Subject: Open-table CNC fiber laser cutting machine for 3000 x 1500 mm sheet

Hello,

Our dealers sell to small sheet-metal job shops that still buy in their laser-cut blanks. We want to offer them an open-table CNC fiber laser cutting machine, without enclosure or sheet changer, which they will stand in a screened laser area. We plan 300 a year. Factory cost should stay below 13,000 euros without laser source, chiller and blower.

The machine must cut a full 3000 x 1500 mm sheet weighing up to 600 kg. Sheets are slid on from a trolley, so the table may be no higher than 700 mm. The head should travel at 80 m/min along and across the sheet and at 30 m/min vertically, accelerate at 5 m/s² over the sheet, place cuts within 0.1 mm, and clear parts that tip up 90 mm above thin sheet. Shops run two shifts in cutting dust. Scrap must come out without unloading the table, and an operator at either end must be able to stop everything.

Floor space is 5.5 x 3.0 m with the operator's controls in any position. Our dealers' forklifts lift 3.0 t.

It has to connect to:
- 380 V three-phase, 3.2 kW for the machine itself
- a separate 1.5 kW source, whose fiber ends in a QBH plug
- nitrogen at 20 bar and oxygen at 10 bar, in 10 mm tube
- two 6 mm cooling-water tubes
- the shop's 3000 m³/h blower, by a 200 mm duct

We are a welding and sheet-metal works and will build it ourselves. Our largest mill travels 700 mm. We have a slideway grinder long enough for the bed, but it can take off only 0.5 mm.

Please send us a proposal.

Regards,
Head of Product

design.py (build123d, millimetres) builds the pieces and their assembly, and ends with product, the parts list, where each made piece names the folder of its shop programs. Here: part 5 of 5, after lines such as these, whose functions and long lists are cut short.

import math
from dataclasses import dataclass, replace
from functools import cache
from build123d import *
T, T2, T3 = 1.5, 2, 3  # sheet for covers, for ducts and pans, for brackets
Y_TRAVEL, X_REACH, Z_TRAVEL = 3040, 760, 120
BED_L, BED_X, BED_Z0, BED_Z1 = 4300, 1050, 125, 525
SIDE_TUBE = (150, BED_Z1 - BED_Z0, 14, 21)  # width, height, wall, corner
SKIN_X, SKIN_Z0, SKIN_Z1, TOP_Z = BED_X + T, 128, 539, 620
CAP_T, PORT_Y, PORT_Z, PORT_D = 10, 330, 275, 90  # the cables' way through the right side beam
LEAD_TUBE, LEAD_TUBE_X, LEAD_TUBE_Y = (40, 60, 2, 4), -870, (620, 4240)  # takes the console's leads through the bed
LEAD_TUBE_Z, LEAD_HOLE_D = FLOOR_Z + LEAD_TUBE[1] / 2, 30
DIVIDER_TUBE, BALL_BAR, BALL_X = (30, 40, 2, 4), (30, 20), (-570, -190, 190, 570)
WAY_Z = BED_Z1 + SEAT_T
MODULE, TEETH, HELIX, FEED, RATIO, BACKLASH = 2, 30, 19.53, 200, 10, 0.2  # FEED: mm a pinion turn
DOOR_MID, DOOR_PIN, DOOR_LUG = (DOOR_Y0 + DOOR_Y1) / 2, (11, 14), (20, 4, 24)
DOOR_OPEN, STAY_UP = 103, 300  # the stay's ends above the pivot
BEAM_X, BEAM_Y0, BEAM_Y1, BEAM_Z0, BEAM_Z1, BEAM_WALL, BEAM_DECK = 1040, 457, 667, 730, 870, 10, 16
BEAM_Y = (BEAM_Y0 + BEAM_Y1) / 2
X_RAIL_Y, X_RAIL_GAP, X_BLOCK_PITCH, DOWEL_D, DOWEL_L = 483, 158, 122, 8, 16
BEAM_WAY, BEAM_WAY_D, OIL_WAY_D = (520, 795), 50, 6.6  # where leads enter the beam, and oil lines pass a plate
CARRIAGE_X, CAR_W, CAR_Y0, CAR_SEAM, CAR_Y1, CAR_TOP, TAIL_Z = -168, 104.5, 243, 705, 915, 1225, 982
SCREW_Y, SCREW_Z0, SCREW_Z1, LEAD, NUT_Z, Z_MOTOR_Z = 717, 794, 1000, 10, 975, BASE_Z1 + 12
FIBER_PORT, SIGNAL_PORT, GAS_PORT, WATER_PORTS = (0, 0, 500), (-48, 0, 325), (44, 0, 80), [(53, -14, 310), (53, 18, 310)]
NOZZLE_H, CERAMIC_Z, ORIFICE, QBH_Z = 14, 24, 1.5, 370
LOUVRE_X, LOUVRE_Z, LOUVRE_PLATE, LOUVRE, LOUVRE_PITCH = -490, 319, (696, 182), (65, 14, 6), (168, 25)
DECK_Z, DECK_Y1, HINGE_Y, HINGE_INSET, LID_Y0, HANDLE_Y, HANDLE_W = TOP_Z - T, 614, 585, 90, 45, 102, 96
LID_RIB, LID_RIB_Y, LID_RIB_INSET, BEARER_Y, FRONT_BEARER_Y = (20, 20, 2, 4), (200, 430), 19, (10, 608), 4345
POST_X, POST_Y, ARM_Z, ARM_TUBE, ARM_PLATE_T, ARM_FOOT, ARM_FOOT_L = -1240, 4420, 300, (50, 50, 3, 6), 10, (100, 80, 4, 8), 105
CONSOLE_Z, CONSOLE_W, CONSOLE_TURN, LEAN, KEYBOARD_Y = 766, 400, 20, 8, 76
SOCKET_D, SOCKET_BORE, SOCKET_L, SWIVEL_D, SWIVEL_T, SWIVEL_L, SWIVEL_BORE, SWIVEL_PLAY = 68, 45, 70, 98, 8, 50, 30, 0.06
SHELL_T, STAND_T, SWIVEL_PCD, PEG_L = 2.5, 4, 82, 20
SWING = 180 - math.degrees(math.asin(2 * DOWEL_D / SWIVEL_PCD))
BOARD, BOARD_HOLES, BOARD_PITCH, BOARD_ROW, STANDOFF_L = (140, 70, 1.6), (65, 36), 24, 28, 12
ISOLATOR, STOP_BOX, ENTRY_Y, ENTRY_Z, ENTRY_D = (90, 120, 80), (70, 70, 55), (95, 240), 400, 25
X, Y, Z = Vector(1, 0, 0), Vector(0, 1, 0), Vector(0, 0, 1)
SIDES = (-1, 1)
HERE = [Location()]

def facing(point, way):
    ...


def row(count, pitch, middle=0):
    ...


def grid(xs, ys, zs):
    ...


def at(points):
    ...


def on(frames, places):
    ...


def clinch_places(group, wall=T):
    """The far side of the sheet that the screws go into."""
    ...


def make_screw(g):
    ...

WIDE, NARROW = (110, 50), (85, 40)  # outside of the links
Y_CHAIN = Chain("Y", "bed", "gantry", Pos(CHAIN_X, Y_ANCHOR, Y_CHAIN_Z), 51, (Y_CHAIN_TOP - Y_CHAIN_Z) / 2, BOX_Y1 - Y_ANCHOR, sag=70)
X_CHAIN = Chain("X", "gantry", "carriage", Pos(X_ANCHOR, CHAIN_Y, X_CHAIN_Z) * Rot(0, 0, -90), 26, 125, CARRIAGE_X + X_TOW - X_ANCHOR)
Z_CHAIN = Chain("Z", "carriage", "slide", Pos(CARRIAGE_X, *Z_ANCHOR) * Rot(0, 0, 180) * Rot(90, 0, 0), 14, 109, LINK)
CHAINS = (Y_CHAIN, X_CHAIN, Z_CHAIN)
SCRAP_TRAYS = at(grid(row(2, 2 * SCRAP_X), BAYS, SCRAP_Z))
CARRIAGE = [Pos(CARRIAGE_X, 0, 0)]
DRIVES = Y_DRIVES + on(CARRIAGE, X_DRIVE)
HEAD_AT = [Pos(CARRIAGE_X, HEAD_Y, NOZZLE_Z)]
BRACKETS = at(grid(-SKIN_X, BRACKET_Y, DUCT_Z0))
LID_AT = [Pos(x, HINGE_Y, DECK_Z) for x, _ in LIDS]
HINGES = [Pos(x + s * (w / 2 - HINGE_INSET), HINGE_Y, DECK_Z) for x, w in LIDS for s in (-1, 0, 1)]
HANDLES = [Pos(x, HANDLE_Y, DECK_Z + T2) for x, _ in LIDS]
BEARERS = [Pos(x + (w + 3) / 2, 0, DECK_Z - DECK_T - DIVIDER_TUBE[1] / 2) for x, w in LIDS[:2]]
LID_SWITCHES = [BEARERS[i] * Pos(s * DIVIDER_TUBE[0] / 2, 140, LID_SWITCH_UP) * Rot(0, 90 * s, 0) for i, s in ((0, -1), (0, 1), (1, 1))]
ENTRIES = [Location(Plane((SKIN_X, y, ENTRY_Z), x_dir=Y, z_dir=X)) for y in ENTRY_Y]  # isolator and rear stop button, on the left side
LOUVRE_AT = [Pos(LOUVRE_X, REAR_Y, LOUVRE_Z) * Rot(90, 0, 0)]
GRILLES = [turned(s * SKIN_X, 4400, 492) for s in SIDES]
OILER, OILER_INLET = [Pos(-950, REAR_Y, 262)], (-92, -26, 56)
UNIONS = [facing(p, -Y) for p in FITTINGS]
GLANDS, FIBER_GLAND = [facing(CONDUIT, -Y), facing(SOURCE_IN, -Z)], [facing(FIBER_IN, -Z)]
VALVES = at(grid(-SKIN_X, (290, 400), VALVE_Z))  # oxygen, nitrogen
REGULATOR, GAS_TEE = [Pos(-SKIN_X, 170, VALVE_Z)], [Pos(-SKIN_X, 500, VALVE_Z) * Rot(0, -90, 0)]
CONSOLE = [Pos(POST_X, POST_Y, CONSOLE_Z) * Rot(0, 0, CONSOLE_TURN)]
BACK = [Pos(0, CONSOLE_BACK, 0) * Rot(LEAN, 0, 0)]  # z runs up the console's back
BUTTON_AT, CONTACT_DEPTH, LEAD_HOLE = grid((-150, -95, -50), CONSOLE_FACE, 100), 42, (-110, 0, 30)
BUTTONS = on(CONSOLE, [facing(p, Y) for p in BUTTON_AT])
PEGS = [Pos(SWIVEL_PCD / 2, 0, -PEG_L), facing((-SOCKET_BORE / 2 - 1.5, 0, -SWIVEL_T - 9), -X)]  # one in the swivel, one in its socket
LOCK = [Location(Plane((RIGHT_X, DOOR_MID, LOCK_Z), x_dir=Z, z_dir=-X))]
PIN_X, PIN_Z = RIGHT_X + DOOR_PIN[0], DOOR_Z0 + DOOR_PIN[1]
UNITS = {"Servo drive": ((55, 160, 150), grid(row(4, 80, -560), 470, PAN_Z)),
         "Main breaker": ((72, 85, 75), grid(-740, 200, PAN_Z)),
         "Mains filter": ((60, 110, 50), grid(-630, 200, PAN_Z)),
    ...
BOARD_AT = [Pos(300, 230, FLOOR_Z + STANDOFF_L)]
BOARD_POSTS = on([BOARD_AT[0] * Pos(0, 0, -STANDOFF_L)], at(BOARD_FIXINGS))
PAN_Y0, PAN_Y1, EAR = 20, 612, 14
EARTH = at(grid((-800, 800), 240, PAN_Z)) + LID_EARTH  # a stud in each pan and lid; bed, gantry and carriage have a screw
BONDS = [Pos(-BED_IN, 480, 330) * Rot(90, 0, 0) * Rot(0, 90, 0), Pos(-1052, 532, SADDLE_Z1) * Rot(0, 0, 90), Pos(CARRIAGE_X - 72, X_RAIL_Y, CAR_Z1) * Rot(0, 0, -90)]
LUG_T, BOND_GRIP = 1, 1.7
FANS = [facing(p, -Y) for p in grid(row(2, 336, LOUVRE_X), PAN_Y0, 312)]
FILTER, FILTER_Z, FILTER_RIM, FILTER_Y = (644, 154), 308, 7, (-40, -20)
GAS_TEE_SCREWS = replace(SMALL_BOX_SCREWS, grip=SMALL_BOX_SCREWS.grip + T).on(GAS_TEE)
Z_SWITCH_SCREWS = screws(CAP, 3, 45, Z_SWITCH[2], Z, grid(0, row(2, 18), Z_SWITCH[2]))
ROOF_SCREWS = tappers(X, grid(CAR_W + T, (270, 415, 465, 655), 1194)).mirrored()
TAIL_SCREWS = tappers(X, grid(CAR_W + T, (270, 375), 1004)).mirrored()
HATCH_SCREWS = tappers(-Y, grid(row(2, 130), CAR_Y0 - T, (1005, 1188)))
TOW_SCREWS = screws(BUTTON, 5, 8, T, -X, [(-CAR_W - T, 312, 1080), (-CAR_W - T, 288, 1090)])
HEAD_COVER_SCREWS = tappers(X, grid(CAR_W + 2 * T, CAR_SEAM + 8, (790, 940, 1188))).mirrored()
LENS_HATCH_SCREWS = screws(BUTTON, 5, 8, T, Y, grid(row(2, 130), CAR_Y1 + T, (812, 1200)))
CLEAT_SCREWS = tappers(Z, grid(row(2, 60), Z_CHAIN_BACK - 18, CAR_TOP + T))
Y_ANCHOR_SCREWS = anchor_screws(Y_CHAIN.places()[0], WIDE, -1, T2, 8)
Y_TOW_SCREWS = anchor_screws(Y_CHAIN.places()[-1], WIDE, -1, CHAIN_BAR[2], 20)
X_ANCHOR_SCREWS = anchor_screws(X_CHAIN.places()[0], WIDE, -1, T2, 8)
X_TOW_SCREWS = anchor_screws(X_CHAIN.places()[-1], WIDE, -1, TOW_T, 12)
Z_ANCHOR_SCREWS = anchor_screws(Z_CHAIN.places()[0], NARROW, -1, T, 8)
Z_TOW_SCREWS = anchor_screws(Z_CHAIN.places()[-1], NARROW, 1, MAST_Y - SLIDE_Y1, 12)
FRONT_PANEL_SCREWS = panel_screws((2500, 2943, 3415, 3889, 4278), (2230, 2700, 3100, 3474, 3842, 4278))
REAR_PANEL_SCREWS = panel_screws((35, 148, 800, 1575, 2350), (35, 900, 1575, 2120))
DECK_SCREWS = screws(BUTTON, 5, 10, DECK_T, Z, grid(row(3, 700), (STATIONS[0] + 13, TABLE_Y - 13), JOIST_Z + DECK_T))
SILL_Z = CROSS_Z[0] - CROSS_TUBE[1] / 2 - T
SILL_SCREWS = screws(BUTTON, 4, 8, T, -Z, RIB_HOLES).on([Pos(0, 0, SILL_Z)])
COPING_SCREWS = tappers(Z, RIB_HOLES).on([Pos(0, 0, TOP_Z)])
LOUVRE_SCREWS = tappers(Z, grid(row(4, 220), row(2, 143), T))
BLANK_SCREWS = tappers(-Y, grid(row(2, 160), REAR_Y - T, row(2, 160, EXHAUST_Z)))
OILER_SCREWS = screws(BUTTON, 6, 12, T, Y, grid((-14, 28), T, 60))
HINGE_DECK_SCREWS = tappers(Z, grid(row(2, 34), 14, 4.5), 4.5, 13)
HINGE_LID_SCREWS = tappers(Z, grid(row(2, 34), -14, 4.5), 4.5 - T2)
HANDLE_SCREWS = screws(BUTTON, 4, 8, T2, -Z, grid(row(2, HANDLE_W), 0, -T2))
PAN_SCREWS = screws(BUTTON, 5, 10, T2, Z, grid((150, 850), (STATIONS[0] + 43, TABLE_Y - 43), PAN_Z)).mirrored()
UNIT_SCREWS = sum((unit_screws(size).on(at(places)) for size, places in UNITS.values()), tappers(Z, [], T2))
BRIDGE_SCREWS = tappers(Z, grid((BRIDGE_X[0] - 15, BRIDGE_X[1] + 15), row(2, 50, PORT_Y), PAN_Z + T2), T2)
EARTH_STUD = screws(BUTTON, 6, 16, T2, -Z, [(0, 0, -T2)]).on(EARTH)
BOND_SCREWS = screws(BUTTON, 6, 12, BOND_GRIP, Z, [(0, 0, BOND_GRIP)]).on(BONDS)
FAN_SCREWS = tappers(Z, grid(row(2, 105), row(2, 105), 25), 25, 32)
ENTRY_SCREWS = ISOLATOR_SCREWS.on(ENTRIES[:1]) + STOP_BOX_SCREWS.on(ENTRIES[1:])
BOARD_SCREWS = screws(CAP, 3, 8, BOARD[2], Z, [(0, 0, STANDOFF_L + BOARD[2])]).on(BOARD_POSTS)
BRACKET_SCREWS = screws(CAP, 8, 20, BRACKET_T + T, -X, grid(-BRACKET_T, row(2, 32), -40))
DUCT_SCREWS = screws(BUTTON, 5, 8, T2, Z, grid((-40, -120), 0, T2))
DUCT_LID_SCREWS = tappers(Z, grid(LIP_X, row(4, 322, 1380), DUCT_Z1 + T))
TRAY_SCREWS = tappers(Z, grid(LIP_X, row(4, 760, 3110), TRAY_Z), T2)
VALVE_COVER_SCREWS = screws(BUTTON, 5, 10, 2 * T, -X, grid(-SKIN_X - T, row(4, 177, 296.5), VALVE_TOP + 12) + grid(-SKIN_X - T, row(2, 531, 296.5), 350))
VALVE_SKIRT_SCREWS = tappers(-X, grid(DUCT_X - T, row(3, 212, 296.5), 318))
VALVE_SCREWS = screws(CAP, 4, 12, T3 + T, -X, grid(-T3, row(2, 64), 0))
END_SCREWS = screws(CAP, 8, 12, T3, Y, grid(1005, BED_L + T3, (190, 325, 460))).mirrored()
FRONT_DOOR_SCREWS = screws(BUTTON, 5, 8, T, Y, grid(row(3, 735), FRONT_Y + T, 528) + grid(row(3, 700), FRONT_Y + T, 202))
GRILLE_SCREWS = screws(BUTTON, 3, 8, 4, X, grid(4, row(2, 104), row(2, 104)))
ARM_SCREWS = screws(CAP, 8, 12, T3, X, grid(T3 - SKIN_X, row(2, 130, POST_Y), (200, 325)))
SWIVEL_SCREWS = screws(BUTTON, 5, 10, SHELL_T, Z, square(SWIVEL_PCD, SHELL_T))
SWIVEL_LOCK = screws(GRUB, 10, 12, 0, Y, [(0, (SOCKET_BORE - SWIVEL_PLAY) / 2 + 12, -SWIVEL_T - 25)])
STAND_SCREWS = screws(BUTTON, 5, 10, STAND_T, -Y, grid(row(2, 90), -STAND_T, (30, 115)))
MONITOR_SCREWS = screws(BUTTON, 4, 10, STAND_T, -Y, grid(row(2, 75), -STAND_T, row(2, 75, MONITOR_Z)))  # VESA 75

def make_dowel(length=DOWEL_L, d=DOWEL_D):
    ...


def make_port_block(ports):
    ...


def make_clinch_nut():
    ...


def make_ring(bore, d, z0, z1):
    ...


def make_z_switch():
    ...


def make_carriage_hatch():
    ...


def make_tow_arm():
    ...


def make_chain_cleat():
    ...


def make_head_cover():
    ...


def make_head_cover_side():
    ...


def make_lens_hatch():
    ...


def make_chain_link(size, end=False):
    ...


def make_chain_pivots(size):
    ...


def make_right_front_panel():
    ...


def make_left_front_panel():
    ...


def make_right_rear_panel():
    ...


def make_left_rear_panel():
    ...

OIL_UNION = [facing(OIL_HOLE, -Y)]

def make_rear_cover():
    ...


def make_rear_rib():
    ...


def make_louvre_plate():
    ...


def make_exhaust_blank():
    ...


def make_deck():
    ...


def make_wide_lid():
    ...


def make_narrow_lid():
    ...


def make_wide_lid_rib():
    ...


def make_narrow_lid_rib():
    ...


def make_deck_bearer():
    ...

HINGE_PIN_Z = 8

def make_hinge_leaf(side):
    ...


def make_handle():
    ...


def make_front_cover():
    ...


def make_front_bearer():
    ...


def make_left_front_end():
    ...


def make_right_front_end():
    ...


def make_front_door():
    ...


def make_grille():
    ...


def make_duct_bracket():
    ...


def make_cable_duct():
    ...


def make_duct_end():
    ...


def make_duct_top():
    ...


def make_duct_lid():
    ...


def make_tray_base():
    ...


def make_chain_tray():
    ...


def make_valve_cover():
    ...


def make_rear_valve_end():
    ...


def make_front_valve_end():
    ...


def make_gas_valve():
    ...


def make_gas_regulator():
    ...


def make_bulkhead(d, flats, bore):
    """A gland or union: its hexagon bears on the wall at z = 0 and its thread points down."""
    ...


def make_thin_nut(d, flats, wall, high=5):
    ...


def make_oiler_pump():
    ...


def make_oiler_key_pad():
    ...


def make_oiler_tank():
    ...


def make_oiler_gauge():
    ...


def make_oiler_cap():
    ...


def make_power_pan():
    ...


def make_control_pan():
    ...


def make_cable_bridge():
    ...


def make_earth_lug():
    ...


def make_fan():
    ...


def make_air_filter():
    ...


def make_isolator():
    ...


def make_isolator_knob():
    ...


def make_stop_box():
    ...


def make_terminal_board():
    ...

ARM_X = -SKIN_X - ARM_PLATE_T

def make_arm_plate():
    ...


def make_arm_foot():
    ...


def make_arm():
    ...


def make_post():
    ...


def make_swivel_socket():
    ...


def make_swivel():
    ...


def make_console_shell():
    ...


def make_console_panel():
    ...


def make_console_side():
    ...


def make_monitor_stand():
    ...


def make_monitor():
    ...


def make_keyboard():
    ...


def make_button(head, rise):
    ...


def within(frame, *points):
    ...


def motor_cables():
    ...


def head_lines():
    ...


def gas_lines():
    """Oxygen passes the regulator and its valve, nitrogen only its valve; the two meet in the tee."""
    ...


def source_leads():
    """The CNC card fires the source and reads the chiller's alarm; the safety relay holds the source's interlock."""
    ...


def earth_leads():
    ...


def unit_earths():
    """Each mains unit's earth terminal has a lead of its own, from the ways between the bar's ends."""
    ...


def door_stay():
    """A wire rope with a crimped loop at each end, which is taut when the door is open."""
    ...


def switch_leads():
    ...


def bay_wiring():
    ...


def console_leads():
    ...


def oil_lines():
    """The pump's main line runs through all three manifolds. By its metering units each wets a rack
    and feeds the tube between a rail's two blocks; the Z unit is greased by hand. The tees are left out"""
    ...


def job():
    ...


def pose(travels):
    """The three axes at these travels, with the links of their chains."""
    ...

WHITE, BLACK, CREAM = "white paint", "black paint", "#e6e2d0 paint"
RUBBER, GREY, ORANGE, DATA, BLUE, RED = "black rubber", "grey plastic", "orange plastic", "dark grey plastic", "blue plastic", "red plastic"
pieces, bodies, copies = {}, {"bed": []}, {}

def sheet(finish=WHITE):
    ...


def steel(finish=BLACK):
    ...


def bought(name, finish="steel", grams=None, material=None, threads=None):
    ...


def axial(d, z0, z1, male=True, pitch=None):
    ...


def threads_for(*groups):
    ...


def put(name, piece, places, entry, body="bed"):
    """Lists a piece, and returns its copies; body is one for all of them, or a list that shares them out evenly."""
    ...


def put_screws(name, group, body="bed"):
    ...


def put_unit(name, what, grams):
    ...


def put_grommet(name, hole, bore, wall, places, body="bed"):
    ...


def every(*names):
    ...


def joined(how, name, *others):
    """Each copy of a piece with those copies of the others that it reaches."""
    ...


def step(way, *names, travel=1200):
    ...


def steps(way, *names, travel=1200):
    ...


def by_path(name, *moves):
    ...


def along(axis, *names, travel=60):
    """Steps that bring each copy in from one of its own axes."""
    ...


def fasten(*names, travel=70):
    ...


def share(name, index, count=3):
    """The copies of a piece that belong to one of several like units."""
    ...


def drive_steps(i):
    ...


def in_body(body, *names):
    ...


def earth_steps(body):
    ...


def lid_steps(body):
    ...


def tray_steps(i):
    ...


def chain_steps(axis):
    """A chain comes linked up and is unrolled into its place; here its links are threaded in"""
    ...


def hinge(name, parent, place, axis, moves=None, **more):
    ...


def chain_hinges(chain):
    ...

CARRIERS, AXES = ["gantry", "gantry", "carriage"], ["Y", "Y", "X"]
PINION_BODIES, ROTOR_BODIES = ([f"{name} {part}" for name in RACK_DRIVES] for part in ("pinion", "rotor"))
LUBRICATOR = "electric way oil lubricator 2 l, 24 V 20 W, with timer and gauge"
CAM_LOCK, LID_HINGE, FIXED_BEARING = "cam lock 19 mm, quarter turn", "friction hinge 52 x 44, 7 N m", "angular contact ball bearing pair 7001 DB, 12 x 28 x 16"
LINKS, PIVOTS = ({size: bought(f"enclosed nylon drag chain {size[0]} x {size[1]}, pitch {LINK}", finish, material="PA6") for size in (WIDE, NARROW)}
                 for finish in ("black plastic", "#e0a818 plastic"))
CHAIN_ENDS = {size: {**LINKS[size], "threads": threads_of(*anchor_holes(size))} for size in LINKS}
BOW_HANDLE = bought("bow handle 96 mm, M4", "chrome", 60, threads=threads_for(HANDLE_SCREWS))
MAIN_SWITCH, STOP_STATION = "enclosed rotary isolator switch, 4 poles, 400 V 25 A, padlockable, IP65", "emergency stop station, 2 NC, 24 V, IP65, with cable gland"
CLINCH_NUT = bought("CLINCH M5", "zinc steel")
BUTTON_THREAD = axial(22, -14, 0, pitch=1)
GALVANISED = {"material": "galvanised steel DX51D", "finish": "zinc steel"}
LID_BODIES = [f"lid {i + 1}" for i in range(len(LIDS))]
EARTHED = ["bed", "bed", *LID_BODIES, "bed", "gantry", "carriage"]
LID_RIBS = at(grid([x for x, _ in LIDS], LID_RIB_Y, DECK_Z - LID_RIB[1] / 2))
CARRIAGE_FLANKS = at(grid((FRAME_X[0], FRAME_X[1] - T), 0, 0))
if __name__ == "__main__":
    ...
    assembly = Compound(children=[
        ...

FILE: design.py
        *put("Carriage hatch", make_carriage_hatch(), CARRIAGE, sheet(), "carriage"),  # Carriage hatch
        *put("Chain cleat", make_chain_cleat(), CARRIAGE, sheet(BLACK), "carriage"),  # Chain cleat
        *put_screws("Carriage cover screw", (ROOF_SCREWS + TAIL_SCREWS + HATCH_SCREWS + CLEAT_SCREWS).on(CARRIAGE), "carriage"),  # Carriage cover screw
        *put("Tow arm", make_tow_arm(), CARRIAGE, steel(), "carriage"),  # Tow arm
        *put_screws("Tow arm screw", TOW_SCREWS.on(CARRIAGE), "carriage"),  # Tow arm screw
        *put("Head cover", make_head_cover(), CARRIAGE, sheet(), "carriage"),  # Head cover
        *put("Head cover side", make_head_cover_side(), CARRIAGE_FLANKS, sheet(), "carriage"),  # Head cover side
        *put_screws("Head cover screw", HEAD_COVER_SCREWS.on(CARRIAGE), "carriage"),  # Head cover screw
        *put("Lens hatch", make_lens_hatch(), CARRIAGE, sheet(BLACK), "carriage"),  # Lens hatch
        *put("Lens hatch nut", make_clinch_nut(), clinch_places(LENS_HATCH_SCREWS.on(CARRIAGE)), CLINCH_NUT, "carriage"),  # Lens hatch nut
        *put_screws("Lens hatch screw", LENS_HATCH_SCREWS.on(CARRIAGE), "carriage"),  # Lens hatch screw

        *put("Y chain end", make_chain_link(WIDE, end=True), Y_CHAIN.ends(), CHAIN_ENDS[WIDE], ["bed", "gantry"]),  # Y chain end
        *put("Y chain link", make_chain_link(WIDE), Y_CHAIN.places()[1:-1], LINKS[WIDE], Y_CHAIN.bodies()[1:-1]),  # Y chain link
        *put("Y chain pivots", make_chain_pivots(WIDE), Y_CHAIN.places(), PIVOTS[WIDE], Y_CHAIN.bodies()),  # Y chain pivots
        *put("X chain end", make_chain_link(WIDE, end=True), X_CHAIN.ends(), CHAIN_ENDS[WIDE], ["gantry", "carriage"]),  # X chain end
        *put("X chain link", make_chain_link(WIDE), X_CHAIN.places()[1:-1], LINKS[WIDE], X_CHAIN.bodies()[1:-1]),  # X chain link
        *put("X chain pivots", make_chain_pivots(WIDE), X_CHAIN.places(), PIVOTS[WIDE], X_CHAIN.bodies()),  # X chain pivots
        *put("Z chain end", make_chain_link(NARROW, end=True), Z_CHAIN.ends(), CHAIN_ENDS[NARROW], ["carriage", "slide"]),  # Z chain end
        *put("Z chain link", make_chain_link(NARROW), Z_CHAIN.places()[1:-1], LINKS[NARROW], Z_CHAIN.bodies()[1:-1]),  # Z chain link

        *put("Z chain pivots", make_chain_pivots(NARROW), Z_CHAIN.places(), PIVOTS[NARROW], Z_CHAIN.bodies()),  # Z chain pivots
        *put_screws("Y anchor screw", Y_ANCHOR_SCREWS),  # Y anchor screw
        *put_screws("Y tow screw", Y_TOW_SCREWS, "gantry"),  # Y tow screw
        *put_screws("X anchor screw", X_ANCHOR_SCREWS, "gantry"),  # X anchor screw
        *put_screws("X tow screw", X_TOW_SCREWS, "carriage"),  # X tow screw
        *put_screws("Z anchor screw", Z_ANCHOR_SCREWS, "carriage"),  # Z anchor screw
        *put_screws("Z tow screw", Z_TOW_SCREWS, "slide"),  # Z tow screw

        *put("Right front panel", make_right_front_panel(), HERE, sheet()),  # Right front panel
        *put("Left front panel", make_left_front_panel(), HERE, sheet()),  # Left front panel
        *put("Right rear panel", make_right_rear_panel(), HERE, sheet(BLACK)),  # Right rear panel
        *put("Left rear panel", make_left_rear_panel(), HERE, sheet(BLACK)),  # Left rear panel
        *put_screws("Panel screw", FRONT_PANEL_SCREWS + REAR_PANEL_SCREWS),  # Panel screw
        *put("Rear cover", make_rear_cover(), HERE, sheet()),  # Rear cover
        *put("Rear rib", make_rear_rib(), at(grid(0, 0, (SILL_Z, DECK_Z))), sheet()),  # Rear rib
        *put_screws("Sill screw", SILL_SCREWS),  # Sill screw
        *put("Louvre plate", make_louvre_plate(), LOUVRE_AT, sheet()),  # Louvre plate
        *put("Exhaust blank", make_exhaust_blank(), HERE, sheet()),  # Exhaust blank
        *put_screws("Rear cover screw", COPING_SCREWS + LOUVRE_SCREWS.on(LOUVRE_AT) + BLANK_SCREWS),  # Rear cover screw
        *put("Deck", make_deck(), HERE, sheet()),  # Deck
        *put_screws("Deck screw", DECK_SCREWS),  # Deck screw
        *put("Deck bearer", make_deck_bearer(), BEARERS, steel(WHITE)),  # Deck bearer
        *put("Lid switch", make_z_switch(), LID_SWITCHES, bought("inductive safety sensor, block type, 8 mm, 24 V, two channels", "yellow plastic", 40)),  # Lid switch
        *put_screws("Lid switch screw", Z_SWITCH_SCREWS.on(LID_SWITCHES)),  # Lid switch screw
        *put("Wide lid rib", make_wide_lid_rib(), LID_RIBS[:4], steel(WHITE), LID_BODIES[:2]),  # Wide lid rib
        *put("Narrow lid rib", make_narrow_lid_rib(), LID_RIBS[4:], steel(WHITE), LID_BODIES[2:]),  # Narrow lid rib
        *put("Wide lid", make_wide_lid(), LID_AT[:2], sheet(), LID_BODIES[:2]),  # Wide lid
        *put("Narrow lid", make_narrow_lid(), LID_AT[2:], sheet(), LID_BODIES[2:]),  # Narrow lid
        *put("Hinge deck leaf", make_hinge_leaf(1), HINGES, bought(LID_HINGE, grams=35)),  # Hinge deck leaf
        *put("Hinge lid leaf", make_hinge_leaf(-1), HINGES, bought(LID_HINGE, grams=25), LID_BODIES),  # Hinge lid leaf
        *put_screws("Hinge deck screw", HINGE_DECK_SCREWS.on(HINGES)),  # Hinge deck screw
        *put_screws("Hinge lid screw", HINGE_LID_SCREWS.on(HINGES), LID_BODIES),  # Hinge lid screw
        *put("Handle", make_handle(), HANDLES, BOW_HANDLE, LID_BODIES),  # Handle
        *put_screws("Handle screw", HANDLE_SCREWS.on(HANDLES), LID_BODIES),  # Handle screw
        *put("Front cover", make_front_cover(), HERE, sheet()),  # Front cover
        *put("Front bearer", make_front_bearer(), [Pos(0, FRONT_BEARER_Y, TOP_Z - T - DIVIDER_TUBE[1] / 2)], steel(WHITE)),  # Front bearer
        *put("Left front end", make_left_front_end(), HERE, sheet()),  # Left front end
        *put("Right front end", make_right_front_end(), HERE, sheet()),  # Right front end
        *put_screws("Front end screw", END_SCREWS),  # Front end screw
        *put("Front door", make_front_door(), HERE, sheet(BLACK)),  # Front door
        *put("Front door nut", make_clinch_nut(), clinch_places(FRONT_DOOR_SCREWS), CLINCH_NUT),  # Front door nut
        *put_screws("Front door screw", FRONT_DOOR_SCREWS),  # Front door screw
        *put("Grille", make_grille(), GRILLES, bought("vent grille 120 x 120", "#c9c9c0 plastic", material="ABS")),  # Grille
        *put_screws("Grille screw", GRILLE_SCREWS.on(GRILLES)),  # Grille screw

        *put("Duct bracket", make_duct_bracket(), BRACKETS, steel()),  # Duct bracket
        *put_screws("Duct bracket screw", BRACKET_SCREWS.on(BRACKETS)),  # Duct bracket screw
        *put("Cable duct", make_cable_duct(), HERE, sheet(BLACK)),  # Cable duct
        *put("Duct end", make_duct_end(), HERE, sheet(BLACK)),  # Duct end
        *put("Duct top", make_duct_top(), HERE, sheet(BLACK)),  # Duct top
        *put("Tray base", make_tray_base(), HERE, sheet(BLACK)),  # Tray base
        *put_screws("Duct screw", DUCT_SCREWS.on(BRACKETS)),  # Duct screw
        *put("Duct lid", make_duct_lid(), HERE, sheet(BLACK)),  # Duct lid
        *put_screws("Duct lid screw", DUCT_LID_SCREWS + VALVE_SKIRT_SCREWS),  # Duct lid screw
        *put("Chain tray", make_chain_tray(), HERE, sheet(BLACK)),  # Chain tray
        *put_screws("Chain tray screw", TRAY_SCREWS),  # Chain tray screw
        *put("Gas valve", make_gas_valve(), VALVES, bought("solenoid valve with check valve, for cutting gas, 24 V 8 W, 25 bar", "brass", 520)),  # Gas valve
        *put("Gas regulator", make_gas_regulator(), REGULATOR, bought("proportional oxygen regulator, 10 bar, 24 V 4 W, 0 to 10 V", "aluminium", 650)),  # Gas regulator
        *put_screws("Gas valve screw", VALVE_SCREWS.on(VALVES + REGULATOR)),  # Gas valve screw
        *put("Gas tee", make_port_block(3), GAS_TEE, bought("gas manifold block, 3 ports, 25 bar", "brass", 160)),  # Gas tee
        *put_screws("Gas tee screw", GAS_TEE_SCREWS),  # Gas tee screw
        *put("Valve cover", make_valve_cover(), HERE, sheet()),  # Valve cover
        *put("Rear valve end", make_rear_valve_end(), HERE, sheet()),  # Rear valve end
        *put("Front valve end", make_front_valve_end(), HERE, sheet()),  # Front valve end
        *put_screws("Valve cover screw", VALVE_COVER_SCREWS),  # Valve cover screw
        *put("Water union", make_bulkhead(12, 17, 4), UNIONS[:2], bought("bulkhead compression union M12x1.5 for 6 mm tube", "chrome", 25, threads=axial(12, -12, 0, pitch=1.5))),  # Water union
        *put("Water union nut", make_thin_nut(12, 17, T2), UNIONS[:2], bought("thin nut M12x1.5", grams=4, threads=axial(12, -T2 - 5, -T2, False, 1.5))),  # Water union nut
        *put("Gas union", make_bulkhead(16, 20, 8), UNIONS[2:], bought("bulkhead compression union M16x1.5 for 10 mm tube, 25 bar", "chrome", 40, threads=axial(16, -12, 0, pitch=1.5))),  # Gas union
        *put("Gas union nut", make_thin_nut(16, 20, T2), UNIONS[2:], bought("thin nut M16x1.5", grams=6, threads=axial(16, -T2 - 5, -T2, False, 1.5))),  # Gas union nut
        *put("Cable gland", make_bulkhead(20, 24, 12), GLANDS, bought("nylon cable gland M20x1.5", "black plastic", 10, threads=axial(20, -12, 0, pitch=1.5))),  # Cable gland
        *put("Gland nut", make_thin_nut(20, 26, T2), GLANDS, bought("nylon thin nut M20x1.5", "black plastic", 2, threads=axial(20, -T2 - 5, -T2, False, 1.5))),  # Gland nut
        *put("Fiber gland", make_bulkhead(40, 46, 9), FIBER_GLAND, bought("split nylon cable gland M40x1.5", "black plastic", 45, threads=axial(40, -12, 0, pitch=1.5))),  # Fiber gland
        *put("Fiber gland nut", make_thin_nut(40, 48, T2), FIBER_GLAND, bought("nylon thin nut M40x1.5", "black plastic", 5, threads=axial(40, -T2 - 5, -T2, False, 1.5))),  # Fiber gland nut
        *put("Port sleeve", make_ring(PORT_D - 4, PORT_D - 0.2, -5, SIDE_TUBE[0] + 3), [facing((-BED_X, PORT_Y, PORT_Z), X)], bought("PVC cable sleeve 90, 158 long", GREY, material="PVC")),  # Port sleeve
        *put("Oil union", make_bulkhead(10, 13, 4), OIL_UNION, bought("bulkhead union M10x1 for 4 mm tube", "brass", 15, threads=axial(10, -12, 0, pitch=1))),  # Oil union
        *put("Oil union nut", make_thin_nut(10, 13, T), OIL_UNION, bought("thin nut M10x1", "brass", 3, threads=axial(10, -T - 5, -T, False, 1))),  # Oil union nut
        *put_grommet("Pan grommet", LEAD_HOLE_D, 24, T2, [facing((LEAD_TUBE_X, PAN_Y1, LEAD_TUBE_Z), -Y)]),  # Pan grommet
        *put_grommet("Beam grommet", BEAM_WAY_D, 42, T, [facing((s * BEAM_X, *BEAM_WAY), X * s) for s in SIDES], "gantry"),  # Beam grommet
        *put_grommet("Console grommet", LEAD_HOLE_D, 24, SHELL_T, on(CONSOLE, on(BACK, [facing(LEAD_HOLE, Y)])), "console"),  # Console grommet
        *put("Oiler pump", make_oiler_pump(), OILER, bought(LUBRICATOR, "aluminium", 1700, threads=threads_for(OILER_SCREWS))),  # Oiler pump
        *put("Oiler key pad", make_oiler_key_pad(), OILER, bought(LUBRICATOR, "#1768b0 plastic", 5)),  # Oiler key pad
        *put("Oiler tank", make_oiler_tank(), OILER, bought(LUBRICATOR, "#27457e plastic", 250)),  # Oiler tank
        *put("Oiler gauge", make_oiler_gauge(), OILER, bought(LUBRICATOR, "chrome", 60)),  # Oiler gauge
        *put("Oiler cap", make_oiler_cap(), OILER, bought(LUBRICATOR, "red plastic", 8)),  # Oiler cap
        *put_screws("Oiler screw", OILER_SCREWS.on(OILER)),  # Oiler screw

        *put("Power pan", make_power_pan(), HERE, GALVANISED),  # Power pan
        *put("Control pan", make_control_pan(), HERE, GALVANISED),  # Control pan
        *put_screws("Pan screw", PAN_SCREWS),  # Pan screw
        *put("Cable bridge", make_cable_bridge(), HERE, GALVANISED),  # Cable bridge
        *put_screws("Bridge screw", BRIDGE_SCREWS),  # Bridge screw
        *put_screws("Earth stud", EARTH_STUD, EARTHED[:5]),  # Earth stud
        *put("Earth lug", make_earth_lug(), EARTH + BONDS, bought("earth ring lug M6, 6 mm2", "brass", 2), EARTHED),  # Earth lug
        *put("Earth lock washer", make_ring(6.4, 11, LUG_T, BOND_GRIP), EARTH + BONDS, bought("serrated lock washer for M6", grams=0.35), EARTHED),  # Earth lock washer
        *put_screws("Earth screw", BOND_SCREWS, EARTHED[5:]),  # Earth screw
        *put("Earth nut", make_thin_nut(6, 10, -BOND_GRIP - 5), EARTH, bought("brass earth nut M6", "brass", 3, threads=axial(6, BOND_GRIP, BOND_GRIP + 5, False)), EARTHED[:5]),  # Earth nut
        *put_unit("Servo drive", "EtherCAT servo drive 230 V 750 W, 5.5 A rated, 17 A peak, safe torque off", 1100),  # Servo drive
        *put_unit("Main breaker", "circuit breaker, 4 poles, 400 V 16 A", 480),  # Main breaker
        *put_unit("Control breaker", "circuit breaker, 2 poles, 230 V 6 A", 240),  # Control breaker
        *put_unit("Earth bar", "protective earth terminal block, 18 ways", 90),  # Earth bar
        *put_unit("Mains filter", "mains filter, three-phase, 400 V 20 A", 700),  # Mains filter
        *put_unit("Contactor", "contactor 400 V 25 A, 24 V coil, with mirror contact", 520),  # Contactor
        *put_unit("Safety relay", "safety relay 24 V, two channels, with instant and delayed contacts", 350),  # Safety relay
        *put_unit("Brake relay", "relay 24 V, 6 A contact, in its socket, with varistor", 70),  # Brake relay
        *put_unit("Monitor supply", "enclosed power supply 230 V to 12 V 2.1 A", 200),  # Monitor supply
        *put_unit("Power supply", "enclosed power supply 230 V to 24 V 6.5 A", 480),  # Power supply
        *put_unit("Height controller", "capacitive height and focus controller 24 V", 600),  # Height controller
        *put_unit("Computer", "industrial computer 230 V 120 W with laser CNC card", 3200),  # Computer
        *put_screws("Unit screw", UNIT_SCREWS),  # Unit screw
        *put("Fan", make_fan(), FANS, bought("cabinet fan 120 mm, 24 V 5 W", "black plastic", 160)),  # Fan
        *put_screws("Fan screw", FAN_SCREWS.on(FANS)),  # Fan screw
        *put("Air filter", make_air_filter(), [Pos(LOUVRE_X, 0, FILTER_Z)], bought("air filter mat G3 in a foam sealing frame, 644 x 154", "grey plastic", material="foam")),  # Air filter
        *put("Isolator", make_isolator(), ENTRIES[:1], bought(MAIN_SWITCH, GREY, 420)),  # Isolator
        *put("Isolator knob", make_isolator_knob(), ENTRIES[:1], bought(MAIN_SWITCH, RED, 35), "isolator"),  # Isolator knob
        *put("Stop box", make_stop_box(), ENTRIES[1:], bought(STOP_STATION, "yellow plastic", 130)),  # Stop box
        *put("Rear stop button", make_button(40, 36), on(ENTRIES[1:], [Pos(0, 0, STOP_BOX[2])]), bought(STOP_STATION, RED, 45)),  # Rear stop button
        *put_screws("Wall box screw", ENTRY_SCREWS),  # Wall box screw
        *put("Entry sleeve", make_ring(ENTRY_D - 4, ENTRY_D - 0.2, -SIDE_TUBE[0] - 5, 0), ENTRIES, bought("PVC cable sleeve 25, 155 long", GREY, material="PVC")),  # Entry sleeve
        *put("Standoff", make_ring(3, 4.2, 0, STANDOFF_L), BOARD_POSTS, {"bought": f"STANDOFF M3x{STANDOFF_L}"}),  # Standoff
        *put("Terminal board", make_terminal_board(), BOARD_AT, {"material": "FR4", "finish": "green plastic"}),  # Terminal board
        *put_screws("Board screw", BOARD_SCREWS),  # Board screw

        *put("Arm plate", make_arm_plate(), HERE, steel(CREAM)),  # Arm plate
        *put_screws("Arm screw", ARM_SCREWS),  # Arm screw
        *put("Arm foot", make_arm_foot(), [Pos(ARM_X, POST_Y, ARM_Z - (ARM_TUBE[1] + ARM_FOOT[1]) / 2)], steel(CREAM)),  # Arm foot
        *put("Arm", make_arm(), [Location(Plane((POST_X, POST_Y, ARM_Z), x_dir=Z, z_dir=X))], steel(CREAM)),  # Arm
        *put("Post", make_post(), [Pos(POST_X, POST_Y, ARM_Z)], steel(CREAM)),  # Post
        *put("Swivel socket", make_swivel_socket(), CONSOLE, steel(CREAM)),  # Swivel socket
        *put("Swivel", make_swivel(), CONSOLE, steel("zinc steel"), "console"),  # Swivel
        *put("Swivel peg", make_dowel(PEG_L), on(CONSOLE, PEGS), bought(f"grooved pin ISO 8740, {DOWEL_D} x {PEG_L}", grams=8), ["console", "bed"]),  # Swivel peg
        *put("Swivel set screw", make_screw(SWIVEL_LOCK), SWIVEL_LOCK.on(CONSOLE).places, bought("set screw M10 x 12 with a nylon friction tip", grams=5, threads=axial(SWIVEL_LOCK.d, -SWIVEL_LOCK.length, 0))),  # Swivel set screw
        *put_screws("Swivel screw", SWIVEL_SCREWS.on(CONSOLE), "console"),  # Swivel screw
        *put("Console shell", make_console_shell(), CONSOLE, sheet(), "console"),  # Console shell
        *put("Console panel", make_console_panel(), CONSOLE, sheet(), "console"),  # Console panel
        *put("Console side", make_console_side(), on(CONSOLE, at(grid(row(2, CONSOLE_W + T), 0, 0))), sheet(), "console"),  # Console side
        *put("Monitor stand", make_monitor_stand(), on(CONSOLE, BACK), steel(WHITE), "console"),  # Monitor stand
        *put("Stand nut", make_clinch_nut(), clinch_places(STAND_SCREWS.on(on(CONSOLE, BACK)), SHELL_T), CLINCH_NUT, "console"),  # Stand nut
        *put_screws("Stand screw", STAND_SCREWS.on(on(CONSOLE, BACK)), "console"),  # Stand screw
        *put("Monitor", make_monitor(), on(CONSOLE, BACK), bought("monitor 17.3 inch, 12 V 15 W, VESA 75, with USB hub", "black plastic", 1900, threads=threads_for(MONITOR_SCREWS)), "console"),  # Monitor
        *put_screws("Monitor screw", MONITOR_SCREWS.on(on(CONSOLE, BACK)), "console"),  # Monitor screw
        *put("Keyboard", make_keyboard(), on(CONSOLE, [Pos(0, KEYBOARD_Y, SHELL_T)]), bought("compact USB keyboard", "black plastic", 320), "console"),  # Keyboard
        *put("Stop button", make_button(40, 36), BUTTONS[:1], bought("mushroom emergency stop M22, 2 NC, 24 V", "red plastic", 45, threads=BUTTON_THREAD), "console"),  # Stop button
        *put("Key switch", make_button(22, 20), BUTTONS[1:2], bought("laser enable key switch M22, 24 V", "chrome", 50, threads=BUTTON_THREAD), "console"),  # Key switch
        *put("Start button", make_button(22, 20), BUTTONS[2:], bought("start push button M22, 1 NO, 24 V", "green plastic", 30, threads=BUTTON_THREAD), "console"),  # Start button
        *put("Button nut", make_thin_nut(22, 27, T), BUTTONS, bought("thin nut M22x1 of a control device", "black plastic", 2, threads=axial(22, -T - 5, -T, False, 1)), "console"),  # Button nut
    ])

    side_beams = ("Left side beam", "Right side beam")
    welds = [("Lower cross member", *side_beams), ("Upper cross member", *side_beams), ("Beam cap", *side_beams), ("Seat bar", "Datum strip", *side_beams),
             ("Chute", *side_beams), ("Leg", "Sole plate", *side_beams), ("Fume duct", "Lower cross member", "Fume cap", "Fume outlet"),
             ("Spark baffle", "Fume duct", "Lower cross member", "Upper cross member", *side_beams), ("Pit end", "Fume duct", *side_beams),
             ("Duct roof", "Upper cross member"), ("Deck", "Deck bearer"), ("Wide lid", "Wide lid rib"), ("Narrow lid", "Narrow lid rib"),
             ("Front bearer", "Front cover", "Left front end", "Right front end"), ("Lead tube", "Lower cross member"),
             ("Fume spigot", "Fume outlet"), ("Tray runner", "Lower cross member"), ("Comb", "Upper cross member", "Table divider", "Ball bar"),
             ("Inner comb", "Upper cross member", "Table divider", "Ball bar"),
             ("Right box", "Door lug", "Door keeper"), ("Left wall", "Motor hood", "Beam hood"), ("Left cheek", "Motor hood"),
             ("Chain shelf", "Shelf kerb", "Shelf ledge"), ("Head cover", "Head cover side"), ("Rear cover", "Rear rib"),
             ("Front cover", "Left front end", "Right front end"), ("Cable duct", "Duct end", "Duct top"),
             ("Valve cover", "Rear valve end", "Front valve end"), ("Arm plate", "Arm foot", "Arm"), ("Arm", "Arm foot", "Post"),
             ("Post", "Swivel socket"), ("Console side", "Console shell", "Console panel")]
    gas_in, gas_out = within(HEAD_AT[0], Vector(GAS_PORT) - X * 2, Z * 2)
    forward, across = CONSOLE[0].y_axis.direction, CONSOLE[0].x_axis.direction

    # The bed is welded on trestles, vibration aged, then ground, drilled and painted, and gets its feet last; here it grows from the feet
    bed_steps = [
        {"put": every("Levelling foot")}, *steps(Z, "Foot lock nut", "Sole plate", "Leg", *side_beams), *along(Y, "Beam cap"),
        *steps(Z, "Lower cross member", "Fume duct", "Tray runner", "Lead tube", "Spark baffle", "Pit end"), step(Y, "Fume cap"), *steps(-Y, "Fume outlet", "Fume spigot"),
        *steps(Z, "Chute", "Upper cross member", "Duct roof", "Seat bar", "Datum strip", "Comb", "Inner comb", "Table divider", "Ball bar", "Loading ball"),
        step(Y, "Way guard", travel=BED_L), *steps(Z, "Y rail", "Y rack"),
        *fasten("Way guard screw", "Y rail screw", "Y rack screw"), step(-Y, "Y block"),
        *steps(Z, "Y stop", "Way end", *in_body("bed", "Switch pedestal"), "Y limit switch"), *fasten(*in_body("bed", "Switch screw")),
        *fasten("Y stop screw", "Way end screw", "Y buffer", travel=32),
        step(-Y, "Power pan", "Control pan"), *fasten("Pan screw"), step(-Z, "Standoff", travel=40), step(Z, *UNITS, "Terminal board"), step(-Y, "Fan"),
        *fasten("Fan screw", *in_body("bed", "Earth stud"), "Pan grommet"), step(-Y, "Air filter"),
        *steps(Z, "Unit screw", "Board screw", "Cable bridge", "Bridge screw"), *earth_steps("bed"), *fasten("Earth screw-1", *in_body("bed", "Earth nut")),
        {"group": "deck", "steps": [{"put": every("Deck")}, by_path("Deck bearer", Z * -55, X * 2000), *fasten("Lid switch"), *fasten("Lid switch screw")]},
        step(Z, "@deck"), *fasten("Deck screw"), *[s for body in LID_BODIES for s in lid_steps(body)], *fasten("Hinge deck screw"),
        *[s for i in range(len(SCRAP_TRAYS)) for s in tray_steps(i)], step(Y, "Tray handle"), *fasten("Tray handle screw"),
        by_path("Tray link", Z * 60, Y * 300, Z * 1200), step(Z, "Slat")]

    gantry_steps = [
        step(Z, "Right saddle", "Left saddle"), *fasten("Y block screw"), step(-X, "Chain bar"),
        *steps(Z, "Way frame", "Sensor box-1", "Oil manifold-1", "Oil manifold-2"), *earth_steps("gantry"),
        *fasten("Chain bar screw", "Earth screw-2", *share("Sensor box screw", 0, 2), *in_body("gantry", "Manifold screw", "Metering unit")),
        *fasten("Way frame screw", travel=15),
        {"group": "crossbeam", "steps": [{"put": every("Crossbeam")}, step(-Z, "Beam dowel", travel=40)]},
        *steps(Z, "Saddle dowel", "Riser", "@crossbeam"), *fasten("Beam bolt", travel=320), *drive_steps(0), *drive_steps(1),
        *steps(Z, "X rail", "X rack"), *fasten("X rail screw", "X rack screw"), step(-X, "X block"),
        *steps(Z, "X stop", *in_body("gantry", "Switch pedestal"), "X limit switch"), *fasten("X stop screw", "X buffer", *in_body("gantry", "Switch screw")),
        step(Z, "Beam end"), *fasten("Beam end screw", "Beam grommet"),
        {"group": "carriage plate", "steps": [{"put": every("Carriage plate")}, step(-Z, "Striker"), *fasten("Striker screw")]},
        step(Z, "@carriage plate"), *fasten("X block screw"), *drive_steps(2), *steps(Z, "Gusset", "Sensor box-2", "Oil manifold-3"), *earth_steps("carriage"),
        *fasten("Gusset screw", "Earth screw-3", *share("Sensor box screw", 1, 2), *in_body("carriage", "Manifold screw", "Metering unit"))]

    z_steps = [
        step(Y, "Z base"), *fasten("Z base screw", "Z dowel"), *steps(Y, "Z rail", "Z limit switch"), *fasten("Z rail screw", "Z switch screw"), step(Z, "Z block"),
        {"group": "spindle", "steps": [
            {"put": every("Ball screw", "Ball nut")}, step(-Z, "Nut block"), *fasten("Ball nut screw"), *steps(Z, "Z buffer-2", "Bearing block"),
            step(Z, "Fixed bearing outer", "Fixed bearing inner"), *steps(Z, "Bearing nut", "Bearing retainer"), *fasten("Retainer screw"),
            *steps(-Z, "Z buffer-1", "Foot block"), step(-Z, "Foot bearing outer", "Foot bearing inner"), step(-Z, "Circlip"), step(Z, "Coupling")]},
        step(Y, "@spindle"), *fasten("Bearing block screw"), step(Z, "Motor seat"), *fasten("Motor seat screw"),
        step(Z, "Z servo stator", "Z servo brake", "Z servo rotor"), *fasten("Z servo screw", "Coupling set screw", travel=30),
        step(Y, "Z slide"), *fasten("Z block screw", "Nut block screw"), step(Y, "Chain mast"), *fasten("Mast screw"),
        step(Y, "Head body", "Head window", "Head lens", "Ceramic ring", "Nozzle"), *fasten("Head screw")]

    cover_steps = [
        *steps(Z, "Right carriage side", "Tow arm"), step(X, "Left carriage side", travel=400), step(Z, "Carriage frame"), *fasten("Tow arm screw", "Carriage side screw", "Side stay screw"),
        step(Z, "Way bellows front", "Way bellows rear", "Beam bellows right", "Beam bellows left"), *fasten("Bellows screw", travel=20),
        step(-X, "Right front panel", "Right rear panel", travel=400), step(X, "Left front panel", "Left rear panel"), *fasten("Panel screw"),
        *along(X, "Pinion guard", travel=200), *fasten("Pinion guard screw"),
        step(X, "Entry sleeve"), step(X, "Isolator", "Isolator knob"), step(X, "Stop box", "Rear stop button"), *fasten("Wall box screw"),
        step(-X, "Port sleeve", "Duct bracket", "Gas valve", "Gas regulator", "Gas tee"), *fasten("Duct bracket screw", "Gas valve screw", "Gas tee screw"),
        {"group": "duct", "steps": [{"put": every("Cable duct")}, step(-Y, "Duct end"), step(Z, "Duct top")]},
        *steps(-X, "@duct", "Tray base"), *fasten("Duct screw", "Water union", "Gas union", *every("Cable gland")[:2], "Fiber gland"),
        *along(-Z, "Water union nut", "Gas union nut", *every("Gland nut")[:2], "Fiber gland nut", travel=20),
        *steps(-X, "Chain tray", "Duct lid"),
        {"group": "valve cover", "steps": [{"put": every("Valve cover")}, step(-Y, "Rear valve end"), step(Y, "Front valve end")]},
        step(-X, "@valve cover"), *fasten("Chain tray screw", "Duct lid screw", "Valve cover screw"),
        *chain_steps("Y"), *fasten("Y anchor screw", "Y tow screw"),
        {"group": "right box", "steps": [
            {"put": every("Right box")}, *steps(X, "Door lug", "Door keeper"),
            {"group": "door", "steps": [{"put": every("Box door")}, step(-X, "Lock barrel"), step(X, "Lock nut")]},
            step(-X, "@door"), step(X, "Lock cam"), *fasten("Door pivot screw", travel=20)]},
        step(-X, "@right box"),
        {"group": "left box", "steps": [{"put": every("Left wall")}, *steps(-X, "Motor hood", "Beam hood", "Left cheek")]},
        step(Z, "@left box"), by_path("Right cheek", X * 40, Y * -900), step(Y, "Cheek strap"), *fasten("Strap screw-2", "Strap screw-3"),
        by_path("Right front cheek", X * 40, Y * 900), by_path("Front cheek", X * -40, Y * 900),
        step(-Y, "Vent hood", "Vent plate"), *fasten("Right box screw", "Left box screw", "Cheek screw", "Strap screw-1", "Strap screw-4", "Vent screw", travel=20),
        {"group": "shelf", "steps": [{"put": every("Chain shelf")}, step(Z, "Shelf kerb"), step(-Z, "Shelf ledge")]},
        step(-Y, "@shelf"), *fasten("Shelf screw"), *chain_steps("X"), *fasten("X anchor screw", "X tow screw"),
        step(-Y, "Apron"), *fasten("Apron screw"), step(Z, "Box lid"), *fasten("Box lid screw"),
        *steps(-Y, "Carriage tail", "Carriage hatch"), *steps(Z, "Carriage roof", "Chain cleat"), *fasten("Carriage cover screw", travel=20),
        *chain_steps("Z"), *fasten("Z anchor screw", "Z tow screw"),
        {"group": "head cover", "steps": [{"put": every("Head cover")}, step(Z, "Head cover side"), *fasten("Lens hatch nut"),
                                          step(Y, "Lens hatch"), *fasten("Lens hatch screw")]},
        step(Y, "@head cover"), *fasten("Head cover screw"),
        {"group": "rear cover", "steps": [{"put": every("Rear cover")}, step(Y, "Rear rib"),
                                          step(-Y, "Oiler pump", "Oiler key pad", "Oiler tank", "Oiler gauge", "Oiler cap"),
                                          *fasten("Oiler screw", "Oil union"), step(Y, "Oil union nut")]},
        *steps(-Y, "@rear cover", "Louvre plate", "Exhaust blank"), *fasten("Sill screw", "Rear cover screw"),
        {"group": "front cover", "steps": [{"put": every("Front cover")}, step(-Z, "Front bearer"), step(X, "Left front end"), step(-X, "Right front end"), *fasten("Front door nut")]},
        step(Y, "@front cover"), *fasten("Front end screw"), *along(X, "Grille"), *fasten("Grille screw")]

    console_steps = [
        {"group": "arm", "steps": [{"put": every("Arm plate")}, *steps(-X, "Arm foot", "Arm"), *steps(Z, "Post", "Swivel socket")]},
        step(-X, "@arm"), *fasten("Arm screw"), step(Y, "Front door"), *fasten("Front door screw"), step(Z, "Swivel"), *fasten("Swivel set screw", "Swivel peg"),
        {"group": "console", "steps": [{"put": every("Console shell")}, *fasten("Stand nut"),
                                       step(-across, "Console side-1"), step(across, "Console side-2"), step(Z, "Console panel")]},
        step(Z, "@console"), *fasten("Swivel screw", "Stop button", "Key switch", "Start button"), step(-forward, "Button nut", travel=45), *along(-Z, "Console grommet"),
        step(-forward, "Monitor stand"), *fasten("Stand screw"), *along(Y, "Monitor", travel=400), *fasten("Monitor screw"), step(Z, "Keyboard")]

    product = {
        "name": "CNC fiber laser cutting machine, 3000 x 1500 open table",
        "yearly": 300,
        "pieces": pieces,
        "bodies": bodies,
        "joins": [*[j for names in welds for j in joined("weld", *names)],
                  *joined("rests", "Slat", "Comb", "Inner comb"), *joined("rests", "Tray roller", "Tray runner"), *joined("rests", "Keyboard", "Console shell"),
                  *joined("rests", "Tray link", "Scrap tray"), *joined("glue", "Port sleeve", "Right side beam"), *joined("glue", "Entry sleeve", "Left side beam"),
                  *joined("press", "Lens hatch nut", "Head cover"), *joined("press", "Front door nut", "Front cover"), *joined("press", "Stand nut", "Console shell"),
                  ["Swivel peg-1", "Swivel-1", "press"], ["Swivel peg-2", "Swivel socket-1", "press"],
                  *joined("snap", "Pan grommet", "Power pan"), *joined("snap", "Beam grommet", "Beam end"), *joined("snap", "Console grommet", "Console shell"),
                  # The bellows' collars and the air filter lie on self-adhesive hook-and-loop tape and pull off for service
                  *joined("glue", "Air filter", "Power pan"),
                  *joined("glue", "Way end", "Way bellows front", "Way bellows rear"), *joined("glue", "Way frame", "Way bellows front", "Way bellows rear"),
                  *joined("glue", "Beam end", "Beam bellows right", "Beam bellows left"), *joined("glue", "Carriage frame", "Beam bellows right", "Beam bellows left"),
                  *joined("glue", "Z buffer", "Bearing block", "Foot block"), *joined("press", "Crossbeam", "Beam dowel"),
                  *joined("press", "Saddle dowel", "Right saddle", "Left saddle"), *joined("press", "Z dowel", "Z base"),
                  *joined("press", "Standoff", "Control pan"),
                  *joined("press", "Foot bearing outer", "Foot block")],  # a push fit in which the ring floats as the screw warms

        "joints": [{"name": "Y", "type": "slide", "on": "bed", "moves": "gantry", "at": [0, BEAM_Y, WAY_Z], "axis": [0, 1, 0], "range": [0, Y_TRAVEL]},
                   {"name": "X", "type": "slide", "on": "gantry", "moves": "carriage", "at": [CARRIAGE_X, BEAM_Y, BEAM_Z1], "axis": [1, 0, 0],
                    "range": [-X_REACH - CARRIAGE_X, X_REACH - CARRIAGE_X]},
                   {"name": "Z", "type": "slide", "on": "carriage", "moves": "slide", "at": [CARRIAGE_X, SCREW_Y, NUT_Z], "axis": [0, 0, 1], "range": [-Z_TRAVEL, 0]},
                   *[hinge(name, carrier, place, Z) for names in (PINION_BODIES, ROTOR_BODIES) for name, carrier, place in zip(names, CARRIERS, DRIVES)],
                   hinge("Z screw", "carriage", Pos(CARRIAGE_X, SCREW_Y, SCREW_Z1), Z),
                   hinge("door", "gantry", Pos(PIN_X, DOOR_MID, PIN_Z), -Y, range=[0, DOOR_OPEN], after={"lock": 90}, holds_by=["Lock cam-1", "Door keeper-1"]),
                   hinge("lock", "door", LOCK[0], X, range=[0, 90], holds_by=["Lock barrel-1", "Lock cam-1"]),
                   hinge("isolator", "bed", ENTRIES[0] * Pos(0, 0, ISOLATOR[2]), X, range=[0, 90], holds_by=["Isolator-1", "Isolator knob-1"]),
                   # A wide lid's weight gives 17 N m; its three hinges hold 21.
                   *[hinge(name, "bed", place * Pos(0, 0, HINGE_PIN_Z), -X, range=[0, 162], after=pose([Y_TRAVEL / 2]),
                           holds_by=[share("Hinge deck leaf", i)[0], share("Hinge lid leaf", i)[0]]) for i, (name, place) in enumerate(zip(LID_BODIES, LID_AT))],
                   hinge("console", "bed", CONSOLE[0] * Pos(0, 0, -SWIVEL_T), Z, range=[-SWING, SWING], lifts_off=True, holds_by=["Swivel set screw-1", "Swivel-1"]),
                   *[joint for chain in CHAINS for joint in chain_hinges(chain)]],
        "stops": [{"joint": "console", "at": s * SWING, "between": every("Swivel peg")} for s in SIDES],
        "loops": [{"between": chain.bodies()[-2:], "at": list(chain.places()[-1].position), "axis": list(chain.frame.x_axis.direction)} for chain in CHAINS],
        "couples": [*[{"follows": pinion, "drive": axis, "ratio": hand * 360 / FEED, "between": [f"Pinion-{i + 1}", rack], "unit": True}
                      for i, (pinion, axis, hand, rack) in enumerate(zip(PINION_BODIES, AXES, (-1, 1, -1), every("Y rack", "X rack")))],
                    *[{"follows": rotor, "drive": pinion, "ratio": RATIO, "between": [f"Reducer input-{i + 1}", f"Reducer output-{i + 1}"], "unit": True}
                      for i, (rotor, pinion) in enumerate(zip(ROTOR_BODIES, PINION_BODIES))],
                    {"follows": "Z screw", "drive": "Z", "ratio": -360 / LEAD, "between": ["Ball screw-1", "Ball nut-1"], "unit": True}],
        "slings": [*[[copy, "bed", "gantry"] for copy in every("Way bellows front", "Way bellows rear")],
                   *[[copy, "gantry", "carriage"] for copy in every("Beam bellows right", "Beam bellows left")]],
        # A 750 W servo gives 2.4 N m x 10 x 0.93 on a 31.8 mm pinion: 700 N, three times that at its peak.
        # The 400 W servo gives 1.27 N m x 0.9 on a 10 mm lead: 700 N too.
        # Y has two servos, which the controller keeps in step; only the right one is named
        "drives": [{"joint": "Y", "by": ["Servo stator-1", "Servo rotor-1"], "rated": 1400, "peak": 4200, "speed": 1333},
                   {"joint": "X", "by": ["Servo stator-3", "Servo rotor-3"], "rated": 700, "peak": 2100, "speed": 1333},
                   {"joint": "Z", "by": ["Z servo stator-1", "Z servo rotor-1"], "rated": 700, "peak": 2100, "speed": 500, "brake": True}],
        "tools": [{"on": "Nozzle-1", "at": list(HEAD_AT[0].position), "payload_kg": 2}],  # a cutter lifts nothing: this is the allowance for hoses and a heavier head
        "carries": [{"on": every("Slat"), "newtons": 6000}],
        # Supply rails:
        #   380 V 3N~ 16 A from the works' supply: padlockable isolator outside the bay, main breaker, filter. Source, chiller and blower have their own feed.
        #   230 V, 5.5 A a drive (17 A peak), through two contactors in series to the four servo drives, shared out over the phases.
        #   230 V 6 A ahead of the contactors, through the control breaker to computer, both supplies and the drives' control inputs.
        #   24 V 6.5 A from the power supply: safety relay, brake relay, terminal board (3 A fuse), the CNC card's outputs, height controller and fans.
        #   12 V 2.1 A from the monitor supply: the monitor, by its own lead in the console's arm.
        #   Earth: from the earth bar, one lead to a way, to each drive, the filter, both supplies, the computer, both pans, the lids,
        #   the bed, the gantry and the carriage. All units in the bay have finger-safe terminals.
        # Right Y, left Y, X and Z servo: drives 1 to 4, each by an orange 4 x 1.5 mm2 cable and a screened encoder cable in the chains.
        # Z brake, 24 V 0.3 A: the brake relay, by a blue 2 x 0.75 mm2 cable. Its coil lies between a contact of the safety relay and drive 4's brake output.
        # Height sensor and focus: the height controller, by the grey head cable.
        # Limit switches: inputs of the terminal board, right Y direct, X and Z by their sensor boxes; the left Y switch: drive 2's home input.
        # Gas valves, regulator and oiler: the terminal board's outputs.
        # The screened area's door switches: the rear stop box, in series with both contacts of its button.
        # Both stop buttons, the lid switches, key switch and start button: the safety relay, by grey cables. At once it opens the source's interlock,
        # closes the Z brake, gives each drive its quick stop and tells the CNC card to shut the gas. After 0.2 s it opens both channels
        # of each drive's safe torque off and drops both contactors, whose mirror contacts lie in its reset loop.
        # Hoses, the fiber and the door's wire rope are listed with the cables, and a cable's cores as one
        "cables": (motor_cables() + head_lines() + gas_lines() + source_leads() + earth_leads() + switch_leads()
                   + bay_wiring() + console_leads() + oil_lines() + door_stay() + unit_earths()),
        "order": bed_steps + gantry_steps + z_steps + cover_steps + console_steps,
        "show": [{"move": pose(travels), "seconds": 0.08, "steady": True} for travels in job()],
        "spec": {"grams": 2_600_000, "volts": 380, "watts": 3200,
                 "flows": [{"of": "nitrogen", "bar": 20, "in": list(gas_in), "out": list(gas_out), "bore": ORIFICE}]},  # from the head's union on; the valves lie before its hose
    }
